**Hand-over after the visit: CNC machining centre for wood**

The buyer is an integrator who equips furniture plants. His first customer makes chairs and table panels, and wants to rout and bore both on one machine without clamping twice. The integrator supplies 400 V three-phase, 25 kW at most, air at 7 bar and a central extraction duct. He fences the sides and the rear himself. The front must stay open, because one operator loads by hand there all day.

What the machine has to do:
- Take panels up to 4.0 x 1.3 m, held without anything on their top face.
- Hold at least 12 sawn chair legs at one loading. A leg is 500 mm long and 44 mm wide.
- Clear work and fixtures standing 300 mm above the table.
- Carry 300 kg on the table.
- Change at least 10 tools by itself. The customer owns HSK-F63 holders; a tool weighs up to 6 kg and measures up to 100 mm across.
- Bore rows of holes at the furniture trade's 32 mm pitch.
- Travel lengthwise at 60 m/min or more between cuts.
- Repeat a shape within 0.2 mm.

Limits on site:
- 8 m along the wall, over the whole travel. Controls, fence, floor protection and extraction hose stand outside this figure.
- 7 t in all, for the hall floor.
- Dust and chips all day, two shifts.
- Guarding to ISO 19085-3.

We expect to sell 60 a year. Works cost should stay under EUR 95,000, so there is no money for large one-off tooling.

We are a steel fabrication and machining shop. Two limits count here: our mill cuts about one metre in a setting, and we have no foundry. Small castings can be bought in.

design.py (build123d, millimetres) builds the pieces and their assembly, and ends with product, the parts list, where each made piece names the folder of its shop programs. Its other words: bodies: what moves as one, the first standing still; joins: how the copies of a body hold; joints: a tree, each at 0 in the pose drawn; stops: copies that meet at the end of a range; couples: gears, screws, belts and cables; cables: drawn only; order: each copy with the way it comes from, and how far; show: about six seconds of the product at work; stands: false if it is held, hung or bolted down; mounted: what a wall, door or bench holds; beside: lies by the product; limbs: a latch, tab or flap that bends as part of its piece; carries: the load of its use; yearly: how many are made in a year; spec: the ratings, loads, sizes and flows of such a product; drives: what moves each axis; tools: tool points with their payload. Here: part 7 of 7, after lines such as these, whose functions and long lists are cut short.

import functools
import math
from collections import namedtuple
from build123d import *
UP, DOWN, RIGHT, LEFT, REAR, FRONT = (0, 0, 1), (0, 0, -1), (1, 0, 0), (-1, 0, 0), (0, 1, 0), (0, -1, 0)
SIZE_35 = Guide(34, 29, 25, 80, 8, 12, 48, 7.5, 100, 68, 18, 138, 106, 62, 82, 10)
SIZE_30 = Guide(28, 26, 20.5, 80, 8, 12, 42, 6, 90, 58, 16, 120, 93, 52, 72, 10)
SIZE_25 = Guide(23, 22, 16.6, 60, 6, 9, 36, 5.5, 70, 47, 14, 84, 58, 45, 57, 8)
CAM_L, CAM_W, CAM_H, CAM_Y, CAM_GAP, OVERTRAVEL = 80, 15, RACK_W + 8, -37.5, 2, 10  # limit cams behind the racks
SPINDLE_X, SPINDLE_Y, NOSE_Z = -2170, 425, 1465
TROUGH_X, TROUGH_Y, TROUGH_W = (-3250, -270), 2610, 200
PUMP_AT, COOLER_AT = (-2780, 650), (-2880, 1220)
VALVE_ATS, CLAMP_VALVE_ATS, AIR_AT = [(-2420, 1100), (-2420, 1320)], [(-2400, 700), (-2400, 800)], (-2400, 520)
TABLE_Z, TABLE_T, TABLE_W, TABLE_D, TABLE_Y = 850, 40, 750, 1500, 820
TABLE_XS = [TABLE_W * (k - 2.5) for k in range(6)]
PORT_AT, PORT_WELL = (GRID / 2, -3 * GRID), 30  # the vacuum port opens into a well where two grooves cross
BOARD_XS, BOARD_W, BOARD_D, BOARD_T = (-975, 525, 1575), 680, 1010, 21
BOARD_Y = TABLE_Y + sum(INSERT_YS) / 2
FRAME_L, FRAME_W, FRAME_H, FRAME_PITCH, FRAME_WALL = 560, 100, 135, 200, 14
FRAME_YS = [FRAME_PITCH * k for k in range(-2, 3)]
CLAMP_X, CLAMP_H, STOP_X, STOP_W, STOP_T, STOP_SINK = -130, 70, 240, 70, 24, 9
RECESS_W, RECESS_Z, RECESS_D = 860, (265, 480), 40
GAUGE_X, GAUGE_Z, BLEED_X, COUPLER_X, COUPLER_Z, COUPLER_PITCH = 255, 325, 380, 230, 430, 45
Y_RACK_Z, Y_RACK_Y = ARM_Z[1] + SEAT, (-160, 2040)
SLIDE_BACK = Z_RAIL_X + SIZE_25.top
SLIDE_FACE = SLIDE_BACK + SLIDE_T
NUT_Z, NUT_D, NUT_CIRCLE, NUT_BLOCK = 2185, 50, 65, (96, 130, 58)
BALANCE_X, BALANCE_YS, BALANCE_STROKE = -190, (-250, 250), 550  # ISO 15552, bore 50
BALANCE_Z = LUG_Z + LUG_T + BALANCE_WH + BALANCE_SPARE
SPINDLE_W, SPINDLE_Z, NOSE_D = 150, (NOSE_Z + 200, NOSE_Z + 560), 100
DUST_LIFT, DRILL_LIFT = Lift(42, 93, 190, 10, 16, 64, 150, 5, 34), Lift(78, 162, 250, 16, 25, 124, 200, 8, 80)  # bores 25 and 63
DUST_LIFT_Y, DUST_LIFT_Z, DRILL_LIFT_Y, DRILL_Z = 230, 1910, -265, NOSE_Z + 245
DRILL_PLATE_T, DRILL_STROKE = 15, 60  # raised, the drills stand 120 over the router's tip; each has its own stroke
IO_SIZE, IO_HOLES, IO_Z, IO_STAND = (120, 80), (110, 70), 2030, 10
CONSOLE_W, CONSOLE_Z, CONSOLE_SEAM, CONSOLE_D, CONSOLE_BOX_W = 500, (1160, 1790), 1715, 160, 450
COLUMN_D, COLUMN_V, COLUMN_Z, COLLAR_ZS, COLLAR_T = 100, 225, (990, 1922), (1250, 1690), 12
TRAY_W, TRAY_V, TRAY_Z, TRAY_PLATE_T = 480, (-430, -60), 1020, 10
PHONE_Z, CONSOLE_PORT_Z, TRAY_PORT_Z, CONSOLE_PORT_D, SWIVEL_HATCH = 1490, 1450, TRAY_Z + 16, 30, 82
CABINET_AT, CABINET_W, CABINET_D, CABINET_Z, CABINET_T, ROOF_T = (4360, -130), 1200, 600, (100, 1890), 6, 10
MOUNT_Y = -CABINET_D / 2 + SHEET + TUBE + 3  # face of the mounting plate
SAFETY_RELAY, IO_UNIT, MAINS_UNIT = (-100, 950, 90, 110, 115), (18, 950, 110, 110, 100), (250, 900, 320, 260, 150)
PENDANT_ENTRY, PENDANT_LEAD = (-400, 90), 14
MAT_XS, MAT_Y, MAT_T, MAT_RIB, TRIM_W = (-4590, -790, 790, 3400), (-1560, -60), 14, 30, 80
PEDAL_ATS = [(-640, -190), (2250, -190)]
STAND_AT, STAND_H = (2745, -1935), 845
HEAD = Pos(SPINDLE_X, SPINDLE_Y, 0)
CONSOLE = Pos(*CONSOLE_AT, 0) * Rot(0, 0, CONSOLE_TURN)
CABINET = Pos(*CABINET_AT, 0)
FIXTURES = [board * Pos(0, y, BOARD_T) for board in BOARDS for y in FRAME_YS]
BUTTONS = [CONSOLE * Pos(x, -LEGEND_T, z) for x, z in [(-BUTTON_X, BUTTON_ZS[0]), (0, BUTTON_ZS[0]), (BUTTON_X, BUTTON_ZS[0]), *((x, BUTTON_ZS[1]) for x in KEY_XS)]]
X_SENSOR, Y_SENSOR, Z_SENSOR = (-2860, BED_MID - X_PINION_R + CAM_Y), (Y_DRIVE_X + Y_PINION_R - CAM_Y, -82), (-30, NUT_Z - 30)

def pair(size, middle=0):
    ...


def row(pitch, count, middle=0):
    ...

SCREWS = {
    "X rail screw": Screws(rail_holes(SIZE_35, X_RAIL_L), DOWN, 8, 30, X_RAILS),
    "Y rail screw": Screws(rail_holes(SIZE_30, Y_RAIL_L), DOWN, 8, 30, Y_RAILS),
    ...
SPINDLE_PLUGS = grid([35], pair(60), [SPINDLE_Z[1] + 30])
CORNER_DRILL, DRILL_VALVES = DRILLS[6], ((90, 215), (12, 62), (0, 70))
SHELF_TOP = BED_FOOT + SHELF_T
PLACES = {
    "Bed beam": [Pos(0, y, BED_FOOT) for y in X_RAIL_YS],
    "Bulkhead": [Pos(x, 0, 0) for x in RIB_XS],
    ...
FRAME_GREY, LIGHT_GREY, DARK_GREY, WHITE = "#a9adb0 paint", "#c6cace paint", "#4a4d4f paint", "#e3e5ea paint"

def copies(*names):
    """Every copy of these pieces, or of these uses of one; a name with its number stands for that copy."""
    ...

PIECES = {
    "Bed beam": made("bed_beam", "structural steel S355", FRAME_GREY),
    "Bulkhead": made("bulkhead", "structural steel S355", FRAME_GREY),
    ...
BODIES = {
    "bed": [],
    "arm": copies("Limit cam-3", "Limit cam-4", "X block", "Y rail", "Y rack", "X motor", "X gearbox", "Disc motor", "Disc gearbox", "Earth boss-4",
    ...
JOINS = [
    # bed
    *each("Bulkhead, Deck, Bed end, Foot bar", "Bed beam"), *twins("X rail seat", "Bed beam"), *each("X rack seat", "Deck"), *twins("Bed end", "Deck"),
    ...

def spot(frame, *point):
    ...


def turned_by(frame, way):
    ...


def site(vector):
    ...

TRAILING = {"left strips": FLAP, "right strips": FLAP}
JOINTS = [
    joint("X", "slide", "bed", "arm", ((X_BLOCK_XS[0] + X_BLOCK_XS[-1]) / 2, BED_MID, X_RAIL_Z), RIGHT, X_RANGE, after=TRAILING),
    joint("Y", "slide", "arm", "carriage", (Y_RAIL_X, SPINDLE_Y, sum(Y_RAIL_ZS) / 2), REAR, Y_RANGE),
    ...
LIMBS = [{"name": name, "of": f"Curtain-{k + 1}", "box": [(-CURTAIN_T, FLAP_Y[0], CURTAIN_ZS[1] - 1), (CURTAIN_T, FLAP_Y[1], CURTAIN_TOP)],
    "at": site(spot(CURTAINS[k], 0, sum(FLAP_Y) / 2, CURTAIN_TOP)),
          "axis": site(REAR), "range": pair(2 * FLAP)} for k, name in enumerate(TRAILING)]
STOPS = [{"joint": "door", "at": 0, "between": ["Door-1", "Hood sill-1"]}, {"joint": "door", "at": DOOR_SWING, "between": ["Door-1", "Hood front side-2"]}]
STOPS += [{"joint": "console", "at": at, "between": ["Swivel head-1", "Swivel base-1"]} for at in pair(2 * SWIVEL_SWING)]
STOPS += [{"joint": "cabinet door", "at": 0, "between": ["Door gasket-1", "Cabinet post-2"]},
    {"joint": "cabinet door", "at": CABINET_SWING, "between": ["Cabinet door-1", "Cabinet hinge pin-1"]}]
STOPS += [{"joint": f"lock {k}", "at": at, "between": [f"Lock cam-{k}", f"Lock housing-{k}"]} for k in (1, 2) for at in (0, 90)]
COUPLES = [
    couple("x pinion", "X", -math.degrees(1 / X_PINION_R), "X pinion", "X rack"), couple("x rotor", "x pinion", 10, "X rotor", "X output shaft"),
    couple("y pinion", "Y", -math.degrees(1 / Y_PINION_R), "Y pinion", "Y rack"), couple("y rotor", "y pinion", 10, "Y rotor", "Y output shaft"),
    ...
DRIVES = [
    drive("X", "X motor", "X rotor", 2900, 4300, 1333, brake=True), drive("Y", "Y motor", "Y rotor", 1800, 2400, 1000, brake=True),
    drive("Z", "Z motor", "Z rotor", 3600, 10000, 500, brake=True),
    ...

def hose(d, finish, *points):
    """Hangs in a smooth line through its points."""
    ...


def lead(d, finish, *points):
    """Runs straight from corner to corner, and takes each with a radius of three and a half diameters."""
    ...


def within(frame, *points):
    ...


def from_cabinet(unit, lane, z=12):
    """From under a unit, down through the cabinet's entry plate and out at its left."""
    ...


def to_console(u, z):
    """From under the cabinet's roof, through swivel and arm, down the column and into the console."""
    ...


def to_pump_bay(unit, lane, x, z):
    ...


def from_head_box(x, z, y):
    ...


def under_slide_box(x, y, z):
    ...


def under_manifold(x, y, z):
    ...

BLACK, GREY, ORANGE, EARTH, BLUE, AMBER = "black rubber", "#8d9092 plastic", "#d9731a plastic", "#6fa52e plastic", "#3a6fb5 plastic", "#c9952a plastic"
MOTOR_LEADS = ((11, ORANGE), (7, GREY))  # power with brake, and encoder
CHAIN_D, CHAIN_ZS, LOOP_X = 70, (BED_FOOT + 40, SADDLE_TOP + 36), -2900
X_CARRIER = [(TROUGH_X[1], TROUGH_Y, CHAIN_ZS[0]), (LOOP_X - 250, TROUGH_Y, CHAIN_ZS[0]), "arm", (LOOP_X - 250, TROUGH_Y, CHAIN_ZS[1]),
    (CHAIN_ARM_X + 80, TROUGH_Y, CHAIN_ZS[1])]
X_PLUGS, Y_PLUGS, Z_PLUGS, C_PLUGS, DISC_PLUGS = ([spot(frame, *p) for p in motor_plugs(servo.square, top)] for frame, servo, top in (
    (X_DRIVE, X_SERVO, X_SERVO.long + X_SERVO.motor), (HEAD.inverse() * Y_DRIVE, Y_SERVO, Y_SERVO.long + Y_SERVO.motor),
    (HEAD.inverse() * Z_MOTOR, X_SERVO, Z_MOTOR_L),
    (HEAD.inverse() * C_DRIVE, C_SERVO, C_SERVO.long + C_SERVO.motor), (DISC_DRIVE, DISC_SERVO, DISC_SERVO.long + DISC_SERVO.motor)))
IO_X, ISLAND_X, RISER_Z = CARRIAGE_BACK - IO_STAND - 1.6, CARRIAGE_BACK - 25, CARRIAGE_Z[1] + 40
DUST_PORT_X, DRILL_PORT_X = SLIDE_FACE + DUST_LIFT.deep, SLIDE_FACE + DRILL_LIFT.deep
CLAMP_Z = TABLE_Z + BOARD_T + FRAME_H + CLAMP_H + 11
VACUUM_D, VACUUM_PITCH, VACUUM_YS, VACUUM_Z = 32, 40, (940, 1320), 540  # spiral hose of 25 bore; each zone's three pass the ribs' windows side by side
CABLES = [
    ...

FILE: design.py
    *[lead(d, finish, *within(HEAD, *from_head_box(-455, z, y), (-310, y, z), (-310, y, 2460), (70, y, 2460), (70, y, 2738), (*plug[:2], 2738), plug))
      for (d, finish), plug, y, z in zip(MOTOR_LEADS, Z_PLUGS, (-80, 80), (2335, 2352))],
    *[lead(5, GREY, *within(HEAD, *from_head_box(x, 2220, -200), (IO_X - 40, -200, 1940), (IO_X - 40, y, 1940), (IO_X - 10, y, IO_Z - 80),
        (IO_X - 10, y, IO_Z - 30))) for x, y in ((-460, 43), (-475, -24))],
    lead(6, GREY, *within(HEAD, "carriage", (IO_X - 10, 28, IO_Z + 30), (IO_X - 10, 28, 2185))),
    lead(4, GREY, *within(HEAD, "carriage", (*Y_SENSOR, Y_RACK_Z + CAM_H + 92), (*Y_SENSOR, 2110), (IO_X - 10, Y_SENSOR[1], 2110), (IO_X - 10, -40, 2110),
        (IO_X - 10, -40, IO_Z + 30))),
    lead(4, GREY, *within(HEAD, "carriage", (SLIDE_BACK - NUT_BLOCK[0] - 92, *Z_SENSOR), (-340, *Z_SENSOR), (-340, Z_SENSOR[0], 2120),
        (IO_X - 10, Z_SENSOR[0], 2120), (IO_X - 10, Z_SENSOR[0], IO_Z + 30))),
    lead(6, GREY, *within(HEAD, *from_head_box(-450, 2230, -180), (IO_X - 50, -180, 2135), (IO_X - 50, -15, 2135), (IO_X - 10, -15, 2110),
        (IO_X - 10, -15, IO_Z + 30))),  # the slide's sensors
    lead(4, GREY, *within(HEAD, "carriage", (IO_X - 10, -7, IO_Z + 30), (IO_X - 10, -7, 2185))),  # pressure switch
    # the balance cylinders pull, so their air goes in at the rod's end
    *[lead(6, BLUE, *within(HEAD, "carriage", *[(ISLAND_X, v, z) for v, z in ((y / 4, 2245), (y / 4, 2330), (0.78 * y, 2330))],
        (BALANCE_X, 0.78 * y, 2330), (BALANCE_X, 0.78 * y, BALANCE_Z + 16),
                            (BALANCE_X, y - math.copysign(32.5, y), BALANCE_Z + 16))) for y in BALANCE_YS],
    # on the slide
    *[lead(d, finish, *within(HEAD, *under_slide_box(15, y, 2210), (*plug[:2], 2120), plug))
        for d, finish, y, plug in ((8, GREY, 62, SPINDLE_PLUGS[0]), (16, ORANGE, 100, SPINDLE_PLUGS[1]))],
    *[lead(7, finish, *within(HEAD, *under_slide_box(-20, plug[1], 2050), (*plug[:2], 1980), plug)) for (_, finish), plug in zip(MOTOR_LEADS, C_PLUGS)],
    *[lead(10, BLUE, *within(HEAD, *under_manifold(-47, v, 2135), (62, y, 2110), (62, y, SPINDLE_Z[1]))) for v, y in ((151, 0), (167, 58))],  # cooling water
    *[lead(6, BLUE, *within(HEAD, *under_manifold(x, 152, 2150), (u, 0, 2135), (u, 0, SPINDLE_Z[1] + 60))) for x, u in ((-69, -35), (-60, -15))],  # release, taper blast
    *[lead(6, BLUE, *within(HEAD, *under_manifold(x, 167, 2155), (u, 167, 2125), (u, 167, z), (u, DUST_LIFT_Y, z), (DUST_PORT_X, DUST_LIFT_Y, z)))
        for x, u, z in ((-70, -30, 2075), (-60, -20, 1940))],
    lead(4, GREY, *within(HEAD, *under_slide_box(-38, 130, 2000), (-38, DUST_LIFT_Y + 30, 2000), (DUST_PORT_X, DUST_LIFT_Y + 30, 2000))),  # reed switches
    *[lead(6, BLUE, *within(HEAD, *under_manifold(x, 152, 2120), (x, -150, 2120), (u, -150, 1980), (u, -150, z), (u, DRILL_LIFT_Y, z), (DRILL_PORT_X, DRILL_LIFT_Y, z)))
        for x, u, z in ((-86, 5, 1915), (-78, 15, 1810))],
    lead(4, GREY, *within(HEAD, *under_slide_box(-50, 60, 2170), (-50, -140, 2170), (-2, -140, 1980), (-2, -140, 1870), (-2, DRILL_LIFT_Y + 30, 1870),
        (DRILL_PORT_X, DRILL_LIFT_Y + 30, 1870))),  # reed switches
    # air, bus and motor of the drill block: each loops out to the right, with slack for the lift's stroke
    *[lead(d, finish, *within(HEAD, *start, (start[-1][0], y, start[-1][2]), (x, y, 2000), (x, y, 1905), (300, v, 1905), "drill block", (300, v, z), (end, v, z)))
        for d, finish, start, x, y, v, z, end in (
            (8, BLUE, under_manifold(-86, 167, 2105), 28, -148, DRILL_LIFT_Y + 48, DRILL_Z + 10, SLIDE_FACE + DRILL_VALVES[0][1]),
            (6, GREY, under_slide_box(-30, 60, 2185), 38, -138, DRILL_LIFT_Y + 25, DRILL_Z + 10, SLIDE_FACE + DRILL_VALVES[0][1]),
            (9, BLACK, under_slide_box(-10, 60, 2200), 50, -128, DRILL_LIFT_Y - 50, DRILL_Z + 50, SLIDE_FACE + 210))],
    # under the table
    lead(12, BLACK, *to_pump_bay(MAINS_UNIT, 0, -2600, 500), (-2600, PUMP_AT[1] + 180, 500)),
    lead(10, BLACK, *to_pump_bay(MAINS_UNIT, 30, -2800, 500), (-2800, COOLER_AT[1] + 200, 500)),
    *[lead(6, GREY, *to_pump_bay(IO_UNIT, lane, x + lane / 6, z), (x + lane / 6, y, z), (x + lane / 6, y, SHELF_TOP + 130))
        for (x, y), lane, z in zip(VALVE_ATS, (-30, 60), (440, 410))],
    *[lead(10, BLUE, (x, COOLER_AT[1] + 200, 420), (x, 1540, 420), (x, 1540, 40), (x, TROUGH_Y, 40), (-100, TROUGH_Y, 40), (-100, TROUGH_Y, CHAIN_ZS[0]),
        X_CARRIER[0]) for x in (-2950, -2980)],
    *[lead(VACUUM_D, GREY, (u, PUMP_AT[1] + 180, SHELF_TOP + 60), (u, y, SHELF_TOP + 45), (x - 40, y, SHELF_TOP + 45))
        for (x, y), u in zip(VALVE_ATS, (-2580, -2620))],
    *[lead(VACUUM_D, GREY, (x + 40, y + v, SHELF_TOP + 45), (x + 155, y + v, SHELF_TOP + 45), (x + 155, way + v, VACUUM_Z),
        (to, way + v, VACUUM_Z), (to, TABLE_Y + PORT_AT[1], VACUUM_Z), (to, TABLE_Y + PORT_AT[1], TABLE_Z - TABLE_T - 45))
      for k, ((x, y), way) in enumerate(zip(VALVE_ATS, VACUUM_YS)) for v, to in zip(row(VACUUM_PITCH, 3), [u + PORT_AT[0] for u in TABLE_XS[3 * k:3 * k + 3]])],
    *[lead(6, BLUE, (x + 20, y - 65, SHELF_TOP + 30), (x + 20, y - 100, SHELF_TOP + 30), (u, y - 100, SHELF_TOP + 20), (u, 110, SHELF_TOP + 20),
        (u, 110, GAUGE_Z), (to, 110, GAUGE_Z), (to, RECESS_D + 18, GAUGE_Z)) for (x, y), u, to in zip(VALVE_ATS, (-2290, -2260), pair(2 * GAUGE_X))],
    lead(13, BLUE, (AIR_AT[0], TROUGH_Y + 300, 7), (AIR_AT[0], 330, 7), (AIR_AT[0], 330, SHELF_TOP + 190), (AIR_AT[0], AIR_AT[1] - 80, SHELF_TOP + 190)),
    lead(10, BLUE, (AIR_AT[0] - 15, AIR_AT[1] + 80, SHELF_TOP + 190), (AIR_AT[0] - 15, 700, SHELF_TOP + 190), (-2480, 900, 560), (-2480, 1560, 560),
        (-2480, 1560, 60), (-2480, TROUGH_Y, 60), (-130, TROUGH_Y, 60), (-130, TROUGH_Y, CHAIN_ZS[0]), X_CARRIER[0]),
    *[lead(6, GREY, *to_pump_bay(IO_UNIT, lane, u, 330), (u, y, 330), (u, y, 400), (x, y, 400), (x, y, SHELF_TOP + 100))
        for (x, y), lane, u in zip(CLAMP_VALVE_ATS, (45, 75), (-2350, -2335))],
    *[lead(8, BLUE, (AIR_AT[0] - 40, v, SHELF_TOP + 190), (u, v, SHELF_TOP + 190), (u, y, SHELF_TOP + 140), (u, y, SHELF_TOP + 40), (x - 40, y, SHELF_TOP + 40))
      for (x, y), u, v in zip(CLAMP_VALVE_ATS, (-2480, -2495), (560, 500))],
    *[lead(8, BLUE, (x + 40, y, SHELF_TOP + 40), (u, y, SHELF_TOP + 40), (u, 300, SHELF_TOP + 40), (u, way, COUPLER_Z - 10), (to, way, COUPLER_Z - 10),
        (to, RECESS_D + 22, COUPLER_Z - 10))
      for (x, y), u, way, to in zip(CLAMP_VALVE_ATS, (-2322, -2306), (120, 135), pair(2 * COUPLER_X))],
    # from behind the couplings, under the table and round its rear edge, to each fixture's last clamp; then from clamp to clamp
    *[lead(8, BLUE, (u, RECESS_D + 22, COUPLER_Z + 8), (u, way, COUPLER_Z + 8),
           *[(x + CLAMP_X, y, z) for y, z in ((way, COUPLER_Z + 8), (1520, COUPLER_Z + 8), (1520, 745), (1588, 745), (1588, TABLE_Z + 7.5),
           (1290, TABLE_Z + 7.5), (1290, CLAMP_Z), (BOARD_Y + FRAME_YS[-1] + 27, CLAMP_Z))])
      for x, u, way in zip(BOARD_XS, (-320, 270, 330), (160, 175, 160))],
    *[lead(8, BLUE, *within(fixture, *[(CLAMP_X, y, FRAME_H + CLAMP_H + 11) for y in (27, FRAME_PITCH - 27)]))
        for k, fixture in enumerate(FIXTURES) if k % len(FRAME_YS) < len(FRAME_YS) - 1],
    *[lead(6, BLUE, (s * BLEED_X, RECESS_D + 18, GAUGE_Z), (s * BLEED_X, 90, GAUGE_Z), (s * (GAUGE_X + 18), 90, GAUGE_Z),
        (s * (GAUGE_X + 18), RECESS_D + 18, GAUGE_Z)) for s in (-1, 1)],
    # on the floor
    *[lead(5, BLACK, *from_cabinet(SAFETY_RELAY, lane, 3)[:4], (x, CABINET_AT[1] + 120 + lane / 8, 3), (x, MAT_Y[1], 6))
        for x, lane in zip((-1000, 600, 3200), (90, 100, 110))],
    *[lead(6, BLACK, *from_cabinet(IO_UNIT, lane, 4)[:4], (x, CABINET_AT[1] + 140, 4), (x, y + 160, 30), (x, y + 134, 30))
        for (x, y), lane in zip(PEDAL_ATS, (120, 130))],
    hose(9, GREY, (STAND_AT[0] - 25, STAND_AT[1] + 95, STAND_H + 14), (STAND_AT[0] - 25, STAND_AT[1] + 140, STAND_H + 8),
        (STAND_AT[0] - 25, STAND_AT[1] + 130, STAND_H - 50), (STAND_AT[0] - 8, STAND_AT[1] + 34, 730), (STAND_AT[0], STAND_AT[1] + 23, 660),
        (STAND_AT[0], STAND_AT[1] + 21, 600), (STAND_AT[0], STAND_AT[1] + 21, 250), (STAND_AT[0], STAND_AT[1] + 22, 180),
         (2710, -1850, 40), (2600, -1700, 20), (2490, -1540, 20), (2410, -1200, 20), (2395, -630, 20), (2375, -200, 20), (2365, -70, 20), (2355, -10, 20),
         (2350, 30, 20)),
    hose(9, GREY, (-2120, MAT_Y[0] + 10, 18), (-2040, -1190, 19), (-1925, -640, 19), (-1830, -70, 19), (-1810, 30, 12), (-1700, 90, 5), (2000, 90, 5),
        (2300, 90, 5)),
    *[lead(9, GREY, *from_cabinet(SAFETY_RELAY, lane, 5)[:4], (2700, CABINET_AT[1] + 110 + lane / 8, 5), *end)
        for lane, end in ((140, [(2350, 30, 20)]), (170, [(2390, 0, 5), (2380, 90, 5), (2300, 90, 5)]))],
    # console
    lead(12, GREY, *within(CABINET, (IO_UNIT[0], MOUNT_Y + 100, 950), (IO_UNIT[0], 80, 950), (IO_UNIT[0], 80, 1722)), *to_console(-3, 5),
        spot(CONSOLE, -3, 70, CONSOLE_PORT_Z + 5)),  # bus and 24 V
    lead(5, GREY, *within(CABINET, (SAFETY_RELAY[0], MOUNT_Y + 115, 950), (SAFETY_RELAY[0], 60, 950), (SAFETY_RELAY[0], 60, 1700)), *to_console(8, -1),
         spot(CONSOLE, 8, 101, CONSOLE_PORT_Z - 1), spot(BUTTONS[1], 0, 101, 0), spot(BUTTONS[1], 0, 45, 0)),  # the stop button has its own
    *[lead(5, GREY, "console", spot(place, 0, 45, 0), spot(place, 0, 95 + 6 * k, 0), *within(CONSOLE, (30 * k - 75, 95 + 6 * k, 1400), (30 * k - 75, 70, 1400)))
        for k, place in enumerate(BUTTONS) if k != 1],
    *[lead(4, WHITE, "console", *within(CONSOLE, *start, (u, 60, TRAY_Z + 9), (u, 110, TRAY_PORT_Z), (u, COLUMN_V - 25, TRAY_PORT_Z),
        (u, COLUMN_V - 25, CONSOLE_PORT_Z - 8), (u, 70, CONSOLE_PORT_Z - 8))) for u, start in (
        (-4, [(-4, -187.5, TRAY_Z + 9)]), (4, [(335, -174, TRAY_Z + 9), (335, -90, TRAY_Z + 50), (200, -50, TRAY_Z + 9), (4, -50, TRAY_Z + 9)]))],
    lead(4, GREY, "console", *within(CONSOLE, (CONSOLE_BOX_W / 2, 90, PHONE_Z), (150, 90, PHONE_Z), (150, 70, PHONE_Z))),
    hose(PENDANT_LEAD, BLACK, "console", *within(CONSOLE, (-295, -112.5, TRAY_Z + 20), (-290, -70, TRAY_Z - 10), (-280, -60, 880), (-255, -20, 650)), "bed",
        (3700, -520, 150), (3690, -330, 10), (3730, -140, 10),
        *within(CABINET, *[(PENDANT_ENTRY[0] + u, PENDANT_ENTRY[1], z) for u, z in ((-110, 10), (-25, 30), (0, 85), (0, 130), (0, 500))], (SAFETY_RELAY[0], MOUNT_Y + 100, 895))),
    hose(12, "#e2dfd6 plastic", "console", *within(CONSOLE, (CONSOLE_BOX_W / 2 + 58, 60, PHONE_Z - 108), (CONSOLE_BOX_W / 2 + 56, 60, 1250),
        (CONSOLE_BOX_W / 2 + 60, 60, 1120), (CONSOLE_BOX_W / 2 + 35, 60, 1080), (CONSOLE_BOX_W / 2 + 18, 60, 1200),
        (CONSOLE_BOX_W / 2 + 22, 60, PHONE_Z - 105))),
]


def put(names, way=None, travel=None, path=(), **words):
    return {"put": copies(*names.split(", ")), **({"from": site(way), "travel": travel} if way else {}),
        **({"path": [site(move) for move in path]} if path else {}), **words}


def singly(names, way, travel):
    return [put(copy, way, travel) for copy in copies(*names.split(", "))]


def screw(*names):
    """Drives these sets of screws home."""
    return [put(name, turned_by(PLACES[name][0], UP), SCREWS[name].length + 5) for name in names]


def rail_screws(axis, guide, along):
    """Those under the blocks go in last, with the blocks pushed along the rail."""
    name, blocks = f"{axis} rail screw", f"{axis} block"
    hidden = [copy for copy, place in zip(copies(name), PLACES[name])
        if any(abs((place.position - block.position).dot(Vector(along))) < guide.long / 2 + guide.screw for block in PLACES[blocks])]
    way, travel = turned_by(PLACES[name][0], UP), SCREWS[name].length + 5
    return [put(", ".join(copy for copy in copies(name) if copy not in hidden), way, travel),
        put(", ".join(hidden), way, travel, aside=pushed(blocks, Vector(along) * (guide.long + 20)))]


def pushed(names, by):
    return dict.fromkeys(copies(*names.split(", ")), site(by))


def fitted(name, travel, *numbers):
    """Copies that each come along their own axis; those of one way go in together."""
    ways = {}
    for k in numbers or range(1, len(PLACES[name]) + 1):
        ways.setdefault(tuple(round(v, 4) for v in turned_by(PLACES[name][k - 1], UP)), []).append(f"{name}-{k}")
    return [put(", ".join(names), way, travel) for way, names in ways.items()]


def earth(k, travel=30):
    return [step for name in ("Earth boss", "Earth lug", "Earth screw") for step in fitted(name, travel, k)]


def some(name, first, count):
    return ", ".join(copies(name)[first:first + count])


def group(name, *steps):
    return {"group": name, "steps": list(steps)}


def servo(axis, way):
    return put(f"{axis} motor, {axis} rotor, {axis} gearbox, {axis} output shaft", way, 500)


CONSOLE_FRONT, CONSOLE_RIGHT = turned_by(CONSOLE, FRONT), turned_by(CONSOLE, RIGHT)
BLOCK_SCREWS = copies("X block screw")  # the middle ones go in under the head plate
ORDER = [
    group("bed frame", put("Foot bar"), put("Bed beam", UP, 100), put("Bulkhead", UP, 500), *singly("Deck", UP, 100), put("Bed end-1", LEFT, 100),
        put("Bed end-2", RIGHT, 100),
          put("Table rib", UP, 700), put("Pump shelf", UP, 700), put("Front beam", FRONT, 300), put("Cladding boss, Kick rail", FRONT, 100),
          put("Bearer, X rail seat, X rack seat", UP, 300),
          *earth(3), put("Levelling foot", DOWN, 100)),
    group("X drive", put("X drive housing"), servo("X", UP), *screw("X gearbox screw"), put("X pinion", DOWN, 100), *screw("X pinion screw")),
    group("arm frame", put("Saddle"), put("Column, Pedestal, Chain arm", UP, 100), put("Front gusset", FRONT, 400), put("Side gusset, Saddle rib", UP, 700),
        *earth(4), put("Pedestal cap", UP, 300), put("Pedestal grommet", LEFT, 30), put("Head plate", UP, 100), put("Arm", UP, 100),
          put("Arm cap-1", FRONT, 100), put("Arm cap-2", REAR, 200), put("Y rail seat, Y stop", RIGHT, 500), put("Saddle dowel", DOWN, 40),
          put("Y rack seat", UP, 100),
          put("Carrier tray", LEFT, 100),
          put("X switch", UP, 800), put("X switch nut", UP, 800), put("Lubricator", LEFT, 400), *screw("Lubricator screw")),
    group("Y drive", put("Y drive plate"), servo("Y", UP), *screw("Y gearbox screw"), put("Y pinion", DOWN, 100), *screw("Y pinion screw"),
        put("Y switch", UP, 400), put("Switch nut-1", UP, 400)),
    group("disc drive", put("Disc drive plate"), servo("Disc", DOWN), *screw("Disc gearbox screw"), put("Disc hub", UP, 100), *screw("Hub screw")),
    group("disc", put("Tool disc"), put("Tool fork", UP, 50), *screw("Fork screw"),
          *[put(f"{holder}-{k + 1}, {tool}-{k + 1}", turned_by(place, RIGHT), 120)
          for holder, tool in (("Tool holder", "Router bit"), ("Cutter holder", "Profile cutter")) for k, place in enumerate(PLACES[holder])]),
    # spindle, with the C axis on its nose
    group("C axis", put("C ring"), put("C bearing outer-2, C bearing inner-2", UP, 50), put("C spacer", DOWN, 160),
        put("C bearing outer-1, C bearing inner-1", DOWN, 50)),
    group("spindle unit", put("Spindle, Spindle shaft"), put("@C axis", DOWN, 250), put("Nose nut", DOWN, 80)),
    group("dust hood", put("Dust lid"), *singly("Dust skirt", DOWN, 80), put("Dust stub, Dust bracket", UP, 80), put("Stub cuff-2", UP, 60),
        put("Brush", DOWN, 130), *screw("Brush screw", "Rear brush screw")),
    group("slide plate", put("Z slide"), put("Balance lug", LEFT, 100), *fitted("Slide dowel", 40), put("C drive plate", RIGHT, 100), *screw("C plate screw"),
        put("Slide box", RIGHT, 50), *screw("Slide box screw")),
    # ball screw in its bearings
    group("fixed end", put("Bearing block-2"), *[put(f"Thrust bearing outer-{k}, Thrust bearing inner-{k}", UP, 60) for k in (1, 2)],
        put("Bearing cap", UP, 30), *screw("Bearing cap screw"), put("Z buffer-2", DOWN, 40)),
    group("free end", put("Bearing block-1"), put("End bearing outer, End bearing inner", UP, 60), put("Z buffer-1", UP, 40)),
    group("screw drive", put("Ball screw, Ball nut"), put("Nut block", UP, 300), *screw("Ball nut screw"), put("@fixed end", UP, 200),
        put("@free end", DOWN, 100), put("Screw lock nut", UP, 120), put("Screw pulley", UP, 80), *screw("Screw pulley screw")),
    group("Z drive", put("Z motor plate"), put("Z motor, Z rotor", UP, 120), *screw("Z motor screw"), put("Z motor nut", DOWN, 30),
        put("Motor pulley", DOWN, 80), *screw("Motor pulley screw")),
    group("valve column", put("Valve column"), *fitted("Upright nut", 30, 1, 2)), group("cable duct", put("Cable duct"), *fitted("Upright nut", 30, 3, 4)),
    group("carriage plate", put("Carriage"), put("Riser, Balance bracket", RIGHT, 150), put("Chain stub", LEFT, 100), put("Chain post", LEFT, 100), *earth(6),
        *fitted("Carriage dowel", 40), *fitted("Head box nut", 30), *fitted("Post grommet", 30), *fitted("Hose grommet", 30),
        put("Head box", REAR, 100), *screw("Head box screw"),
          put("Z switch, Valve island, Board spacer", LEFT, 400), put("Switch nut-2", LEFT, 400), *screw("Valve island screw"), put("IO board", LEFT, 40),
          *screw("Board spacer screw"), put("Board cover", LEFT, 60), *screw("Board cover screw"),
          *[put(name, RIGHT, 200) for name in ("@valve column", "@cable duct", "Guide strip")],
          *screw("Valve column screw", "Cable duct screw", "Guide strip screw"),
          put("Z rail, Z block", RIGHT, 200), *rail_screws("Z", SIZE_25, DOWN), put("@screw drive", RIGHT, 200), *screw("Bearing block screw"),
          put("@Z drive", UP, 200), *screw("Motor plate screw"),
          put("Belt", in_place="wound")),  # with the motor slid in, it goes round the motor's pulley and over the screw's, through the plate's notch
    group("head cover", put("Head cover"), put("Cover lid", UP, 50), put("Duct box", RIGHT, 50), put("Elbow nut", DOWN, 250), put("Duct stub", DOWN, 250),
        put("Stub cuff-1", DOWN, 250), put("Elbow", RIGHT, 400), *screw("Elbow screw"), put("Elbow cuff", RIGHT, 60)),
    # guards and controls
    *[group(f"curtain {k}", put(f"Curtain-{k}"), put(f"Curtain bar-{2 * k - 1}", DOWN, 650)) for k in (1, 2)],
    group("hood", put("Hood post"), put("Hood cross tube-1, Hood sill", REAR, 100), put("Hood top rail, Hood mid rail", REAR, 100),
        put("Hood rear post", REAR, 100), put("Hood cross tube-2, Hood cross tube-3", REAR, 100),
        put("Hood stay, Hood beam", UP, 100), put("Hinge post", FRONT, 100), put("Toe rail, Changer post", DOWN, 100),
        put("Hood back", REAR, 100), put("Rear shelf, Port strip", REAR, 100), *earth(5), put("Door jamb", FRONT, 150),
        *[step for name in ("Rail nut", "Sill nut", "Toe nut", "Changer nut", "Magazine cover nut", "Toe grommet") for step in fitted(name, 30)],
        put("Hood front side-1, Hood rear side-1, Changer panel-1", LEFT, 100), put("Hood front side-2, Hood rear side-2, Changer panel-2", RIGHT, 100),
        *screw("Left changer screw", "Right changer screw"), *fitted("Edge grommet", 30),
        put("@curtain 1", RIGHT, 30), put("@curtain 2", LEFT, 30), put("Curtain bar-2", RIGHT, 30), put("Curtain bar-4", LEFT, 30),
        *screw("Left curtain screw", "Right curtain screw"), put("Bumper-1, Toe bumper-1", LEFT, 100), put("Bumper-2, Toe bumper-2", RIGHT, 100),
        *screw("Left bumper screw", "Right bumper screw", "Left toe screw", "Right toe screw"),
        put("Door switch", FRONT, 200), put("Terminal box", UP, 400), *screw("Door switch screw", "Terminal box screw")),
    group("door", put("Door"), put("Hinge pin half, Hinge eye half", FRONT, 50), put("Door boss, Window seal", REAR, 100), put("Handle", FRONT, 50),
        *screw("Handle screw"), put("Window", REAR, 100), put("Window clamp, Door actuator", REAR, 100), *screw("Window screw", "Actuator screw")),
    *[group(f"side cladding {k + 1}", put(f"Side cladding-{k + 1}"), put(some("Stiffener", 4 * k, 2), REAR, 100), put(some("Stiffener screw", 16 * k, 8), FRONT, 15))
        for k in (0, 1)],
    group("middle cladding", put("Middle cladding"), put("Recess", REAR, 100), put("Gauge, Gauge dial, Bleed valve", FRONT, 100),
        put("Gauge nut, Bleed nut, Coupler strip", REAR, 100), *screw("Coupler screw"), put(some("Stiffener", 2, 2), REAR, 100),
        put(some("Stiffener screw", 8, 8), FRONT, 15)),
    group("end cover", put("End cover"), put("End cheek", RIGHT, 50)),
    *[group(f"post {k}", put(f"Post foot-{k}"), put(f"Post-{k}", UP, 50), put(f"Post cap-{k}", UP, 50), *fitted("Post nut", 30, *nuts))
      for k, nuts in enumerate(((1, 2, 3), (7, 8, 9), (4, 5, 6, 13, 14), (10, 11, 12)), 1)],
    *[group(f"mesh {k}", put(f"Mesh rail-{2 * k - 1}"), put(f"Mesh stile-{2 * k - 1}, Mesh stile-{2 * k}", UP, 50), put(f"Mesh rail-{2 * k}", UP, 50),
        put(f"Wire mesh-{k}", REAR, 50)) for k in (1, 2)],

    group("cabinet door", put("Cabinet door"), put("Cabinet hinge pin, Cabinet hinge eye", RIGHT, 50), *earth(2), put("Door gasket, Outlet filter", FRONT, 50),
        *fitted("Fan screw", 15, 5, 6, 7, 8)),
    group("mounting plate", put("Mounting plate"), *fitted("Plate nut", 30)),
    group("console box", put("Console box"), put("Console nut, Console grommet", CONSOLE_FRONT, 200)),
    group("cabinet", put("Plinth"), put("Cabinet floor", UP, 50), put("Cabinet post", UP, 50), put("Cabinet rail", REAR, 100), put("Cabinet roof", UP, 50),
        put("Cabinet front", FRONT, 50), put("Cabinet side", LEFT, 50), put("Cabinet end", RIGHT, 50), *earth(1, 80), put("Entry plate", UP, 60), *screw("Entry screw"),
        put("Cabinet fan", LEFT, 100), *fitted("Fan screw", 15, 1, 2, 3, 4), put("Isolator handle", RIGHT, 60), put("Isolator nut", LEFT, 60),
        *fitted("Cabinet nut", 30), put("@mounting plate", REAR, 700), *screw("Mounting plate screw"),
        put("Amplifiers, Inverter, Power supply, Safety relay, IO unit, Mains unit", REAR, 700), *screw("Unit screw"),
        put("Swivel base, Swivel head", UP, 50), put("Swivel screw", DOWN, 80), put("Roof grommet", DOWN, 80), put("Mains gland", UP, 90), put("Gland nut", DOWN, 30),
        put("Lock housing, Lock cam", path=[(60, 0, 0), (0, 150, 0)]),
        put("@cabinet door", REAR, 150), put("Lock nut", REAR, 20)),  # the door is hung over its locks
    group("console arm", put("Console column"), put("Console collar-2", UP, 300), put("Console collar-1", DOWN, 300), put("Tray plate", DOWN, 100),
        put("Column cap", DOWN, 50), put("Keyboard tray", UP, 900), put("Column sleeve", UP, 120), put("Swivel floor", UP, 50), *singly("Swivel wall", UP, 120),
        put("Swivel lid", UP, 50), *fitted("Column grommet", 20)),
    group("console front", put("Console front"), put("Legend plate", CONSOLE_FRONT, 20),
        put("Screen, Display, White button, Stop button, Yellow button, Key switch", CONSOLE_FRONT, 120),
        put("Button nut", turned_by(CONSOLE, REAR), 100), *screw("Screen screw")),
    group("button post", put("Stand base"), put("Stand tube", UP, 50), put("Stand top", UP, 50),
        put("Station base, Station lid, Station stop, Station start, Station reset", UP, 50), *screw("Station screw")),
    *[group(f"fixture {k + 1}", put(f"Fixture board-{k + 1}"), put(", ".join(copies("Fixture frame")[5 * k:5 * k + 5]), UP, 50),
        put(", ".join(copies("Frame screw")[10 * k:10 * k + 10]), DOWN, 50)) for k in range(3)],

    # the bed on its feet, with pumps, guideways and table
    put("@bed frame"), put("Foot nut", path=[(0, 0, 46), (100, 0, 0)]), put("Vacuum pump, Cooler, Vacuum valve, Clamp valve, Air unit", UP, 700),
    *screw("Pump screw", "Cooler screw", "Valve screw"),
    put("Chain trough", UP, 100), *screw("Trough screw"), put("X rail, X block, X rack", UP, 200), put("Limit cam-1, Limit cam-2", UP, 100),
    *rail_screws("X", SIZE_35, RIGHT), *screw("X rack screw", "X cam screw"), *fitted("X buffer", 130), *fitted("X buffer nut", 100),
    *singly("Table plate", UP, 100), *screw("Table screw"), put("Hose nipple", DOWN, 40), put("Port plug, Sealing cord, Stop pin", UP, 40),
    # the arm, its drives and the tool changer
    put("@arm frame", UP, 200), put(", ".join(BLOCK_SCREWS[:8] + BLOCK_SCREWS[16:]), UP, 50),
    put(", ".join(BLOCK_SCREWS[8:16]), path=[(0, 0, 120), (100, 0, 0)]),
    put("@X drive", UP, 1300), *screw("X housing screw"),
    put("Y rail, Y block", RIGHT, 500), *rail_screws("Y", SIZE_30, REAR), put("Y rack", UP, 100), put("Limit cam-3, Limit cam-4", UP, 100),
    *screw("Y rack screw", "Y cam screw"), *fitted("Y buffer", 100, 1), *fitted("Y buffer nut", 70, 1),
    put("@disc drive", UP, 800), *screw("Disc plate screw"),
    # the head
    put("@carriage plate", RIGHT, 900), *screw("Y block screw"), put("@Y drive", path=[(-100, 0, 0), (0, 0, 700)]), *screw("Y plate screw"),
    put("@slide plate", RIGHT, 400), *screw("Z block screw", "Nut block screw"), put("Balance barrel, Balance rod", UP, 900),
    put(some("Balance screw", 0, 4), path=[(0, 0, -160), (0, -200, 0)]), put(some("Balance screw", 4, 4), path=[(0, 0, -160), (0, 200, 0)]), put("Rod nut", DOWN, 60),
    put("@spindle unit", RIGHT, 300), *screw("Spindle screw"), put("C motor, C rotor, C gearbox, C output shaft", path=[(0, 0, 120), (400, 0, 0)]),
    *screw("C gearbox screw"), put("C pinion", DOWN, 200), *screw("C pinion screw"),
    put("Dust lift, Dust yoke, Drill lift, Drill yoke", RIGHT, 300), *screw("Dust lift screw", "Drill lift screw"), put("Drill plate", DOWN, 60),
    *screw("Drill plate screw"), put("Drill block, Drill spindle", RIGHT, 400), *screw("Drill block screw"), put("@dust hood", DOWN, 200), *screw("Dust lid screw"),
    put("@head cover", RIGHT, 500), *screw("Front cover screw", "Rear cover screw"),
    put("Spindle holder, Spindle bit", DOWN, 100),
    # guards
    *[put(f"@post {k}", UP, 900) for k in (1, 2, 3, 4)], put("Left cladding", FRONT, 150),
    *[put(name, FRONT, 150) for name in ("@side cladding 1", "@middle cladding", "@side cladding 2")],
    *screw("Cladding screw"), put("@mesh 1", UP, 900), put("@mesh 2", UP, 900),
    *screw("Left mesh screw", "Right mesh screw"), put("@end cover", FRONT, 200), *screw("End cover screw"),
    put("@hood", UP, 2300), *screw("Stay screw", "Hood beam screw"), put("@door", FRONT, 200),
    put("Y buffer-2", path=[(0, -100, 0), (150, 0, 0), (0, 0, 500)]), put("Y buffer nut-2", path=[(0, 58, 0), (150, 0, 0), (0, -200, 0), (0, 0, 500)]),
    put("@disc", path=[(0, 0, 105), (0, 700, 0)]), *screw("Disc screw"), put("Magazine cover", REAR, 150), *screw("Magazine cover screw"),
    # controls, mats, hose rail and the work
    put("@cabinet", UP, 100), put("@console arm", CONSOLE_FRONT, 600), *screw("Swivel head screw"), put("Hatch plug", UP, 50),
    put("@console box", CONSOLE_FRONT, 600), *screw("Collar screw"), put("Phone cradle, Handset", CONSOLE_RIGHT, 100), *screw("Phone screw"),
    put("@console front", CONSOLE_FRONT, 200), put("Console cap", CONSOLE_FRONT, 200), *screw("Console front screw", "Console cap screw"),
    put("Keyboard, Mouse pad", UP, 60), put("Mouse", UP, 60), put("Pendant, Pendant face, Pendant stop, Pendant start", UP, 60),
    put("Left mat, Middle mat, Right mat", FRONT, 1700), put("Mat joint", FRONT, 1700), put("Mat ramp", FRONT, 100), put("Pedal guard, Pedal tread", UP, 200),
    put("@button post", UP, 100),
    put("Hose rail, Trolley", UP, 100),
    *[put(f"@fixture {k}", UP, 100) for k in (1, 2, 3)], *screw("Board screw"), put("Stop bar, Stop pad", UP, 100), *screw("Stop screw"),
    put("Chair leg", UP, 100), put("Clamp bridge, Clamp cylinder", UP, 150), *screw("Clamp screw"),
]

SHOW = [
    {"move": {"X": 250, "Y": 60, **TRAILING}, "seconds": 0.4},
    {"move": {"X": 3940, "Y": 327, "spindle": 1080, "trolley 1": 80, "trolley 2": 420, "trolley 3": 1300}, "seconds": 2},
    {"move": {"right strips": 0, "spindle": 1440}, "seconds": 0.2},
    {"move": {"Z": -248, "dust hood": -DUST_LIFT.stroke, "spindle": 2160}, "seconds": 0.7},
    {"move": {"X": 3700, "spindle": 3600}, "seconds": 0.9, "steady": True},
    {"move": {"Z": 0, "dust hood": 0, "spindle": 4320}, "seconds": 0.6},
    {"move": {"X": 3840, "Y": 878, "C": 180, "magazine": 90}, "seconds": 0.8},
    {"move": {"drill block": -DRILL_LIFT.stroke, "drill": -DRILL_STROKE, "Z": -93}, "seconds": 0.8},
]

product = {
    "name": "Cantilever CNC machining centre for wood",
    "yearly": 60,
    "pieces": PIECES, "bodies": BODIES, "joins": JOINS, "joints": JOINTS, "stops": STOPS, "couples": COUPLES, "drives": DRIVES,
    "tools": [{"on": "Spindle shaft-1", "at": site(spot(HEAD, 0, 0, NOSE_Z)), "payload_kg": 6}],
    "limbs": LIMBS,
    "cables": CABLES, "order": ORDER, "show": SHOW,
    "carries": [{"on": copies("Table plate"), "newtons": 3000}],
    "stands": False,  # feet, posts, plinth and the mats' ramp are anchored to the floor, and the hose rail to the roof; the site's anchors aren't drawn
    "mounted": copies("Levelling foot", "Post foot", "Plinth", "Hose rail", "Left mat", "Middle mat", "Right mat", "Mat ramp", "Mat joint"),
    "beside": copies("Stand base", "Stand tube", "Stand top", "Station base", "Station lid", "Station stop", "Station start", "Station reset", "Station screw"),
    "spec": {"grams": 6450000, "volts": 400, "watts": 25000},
}
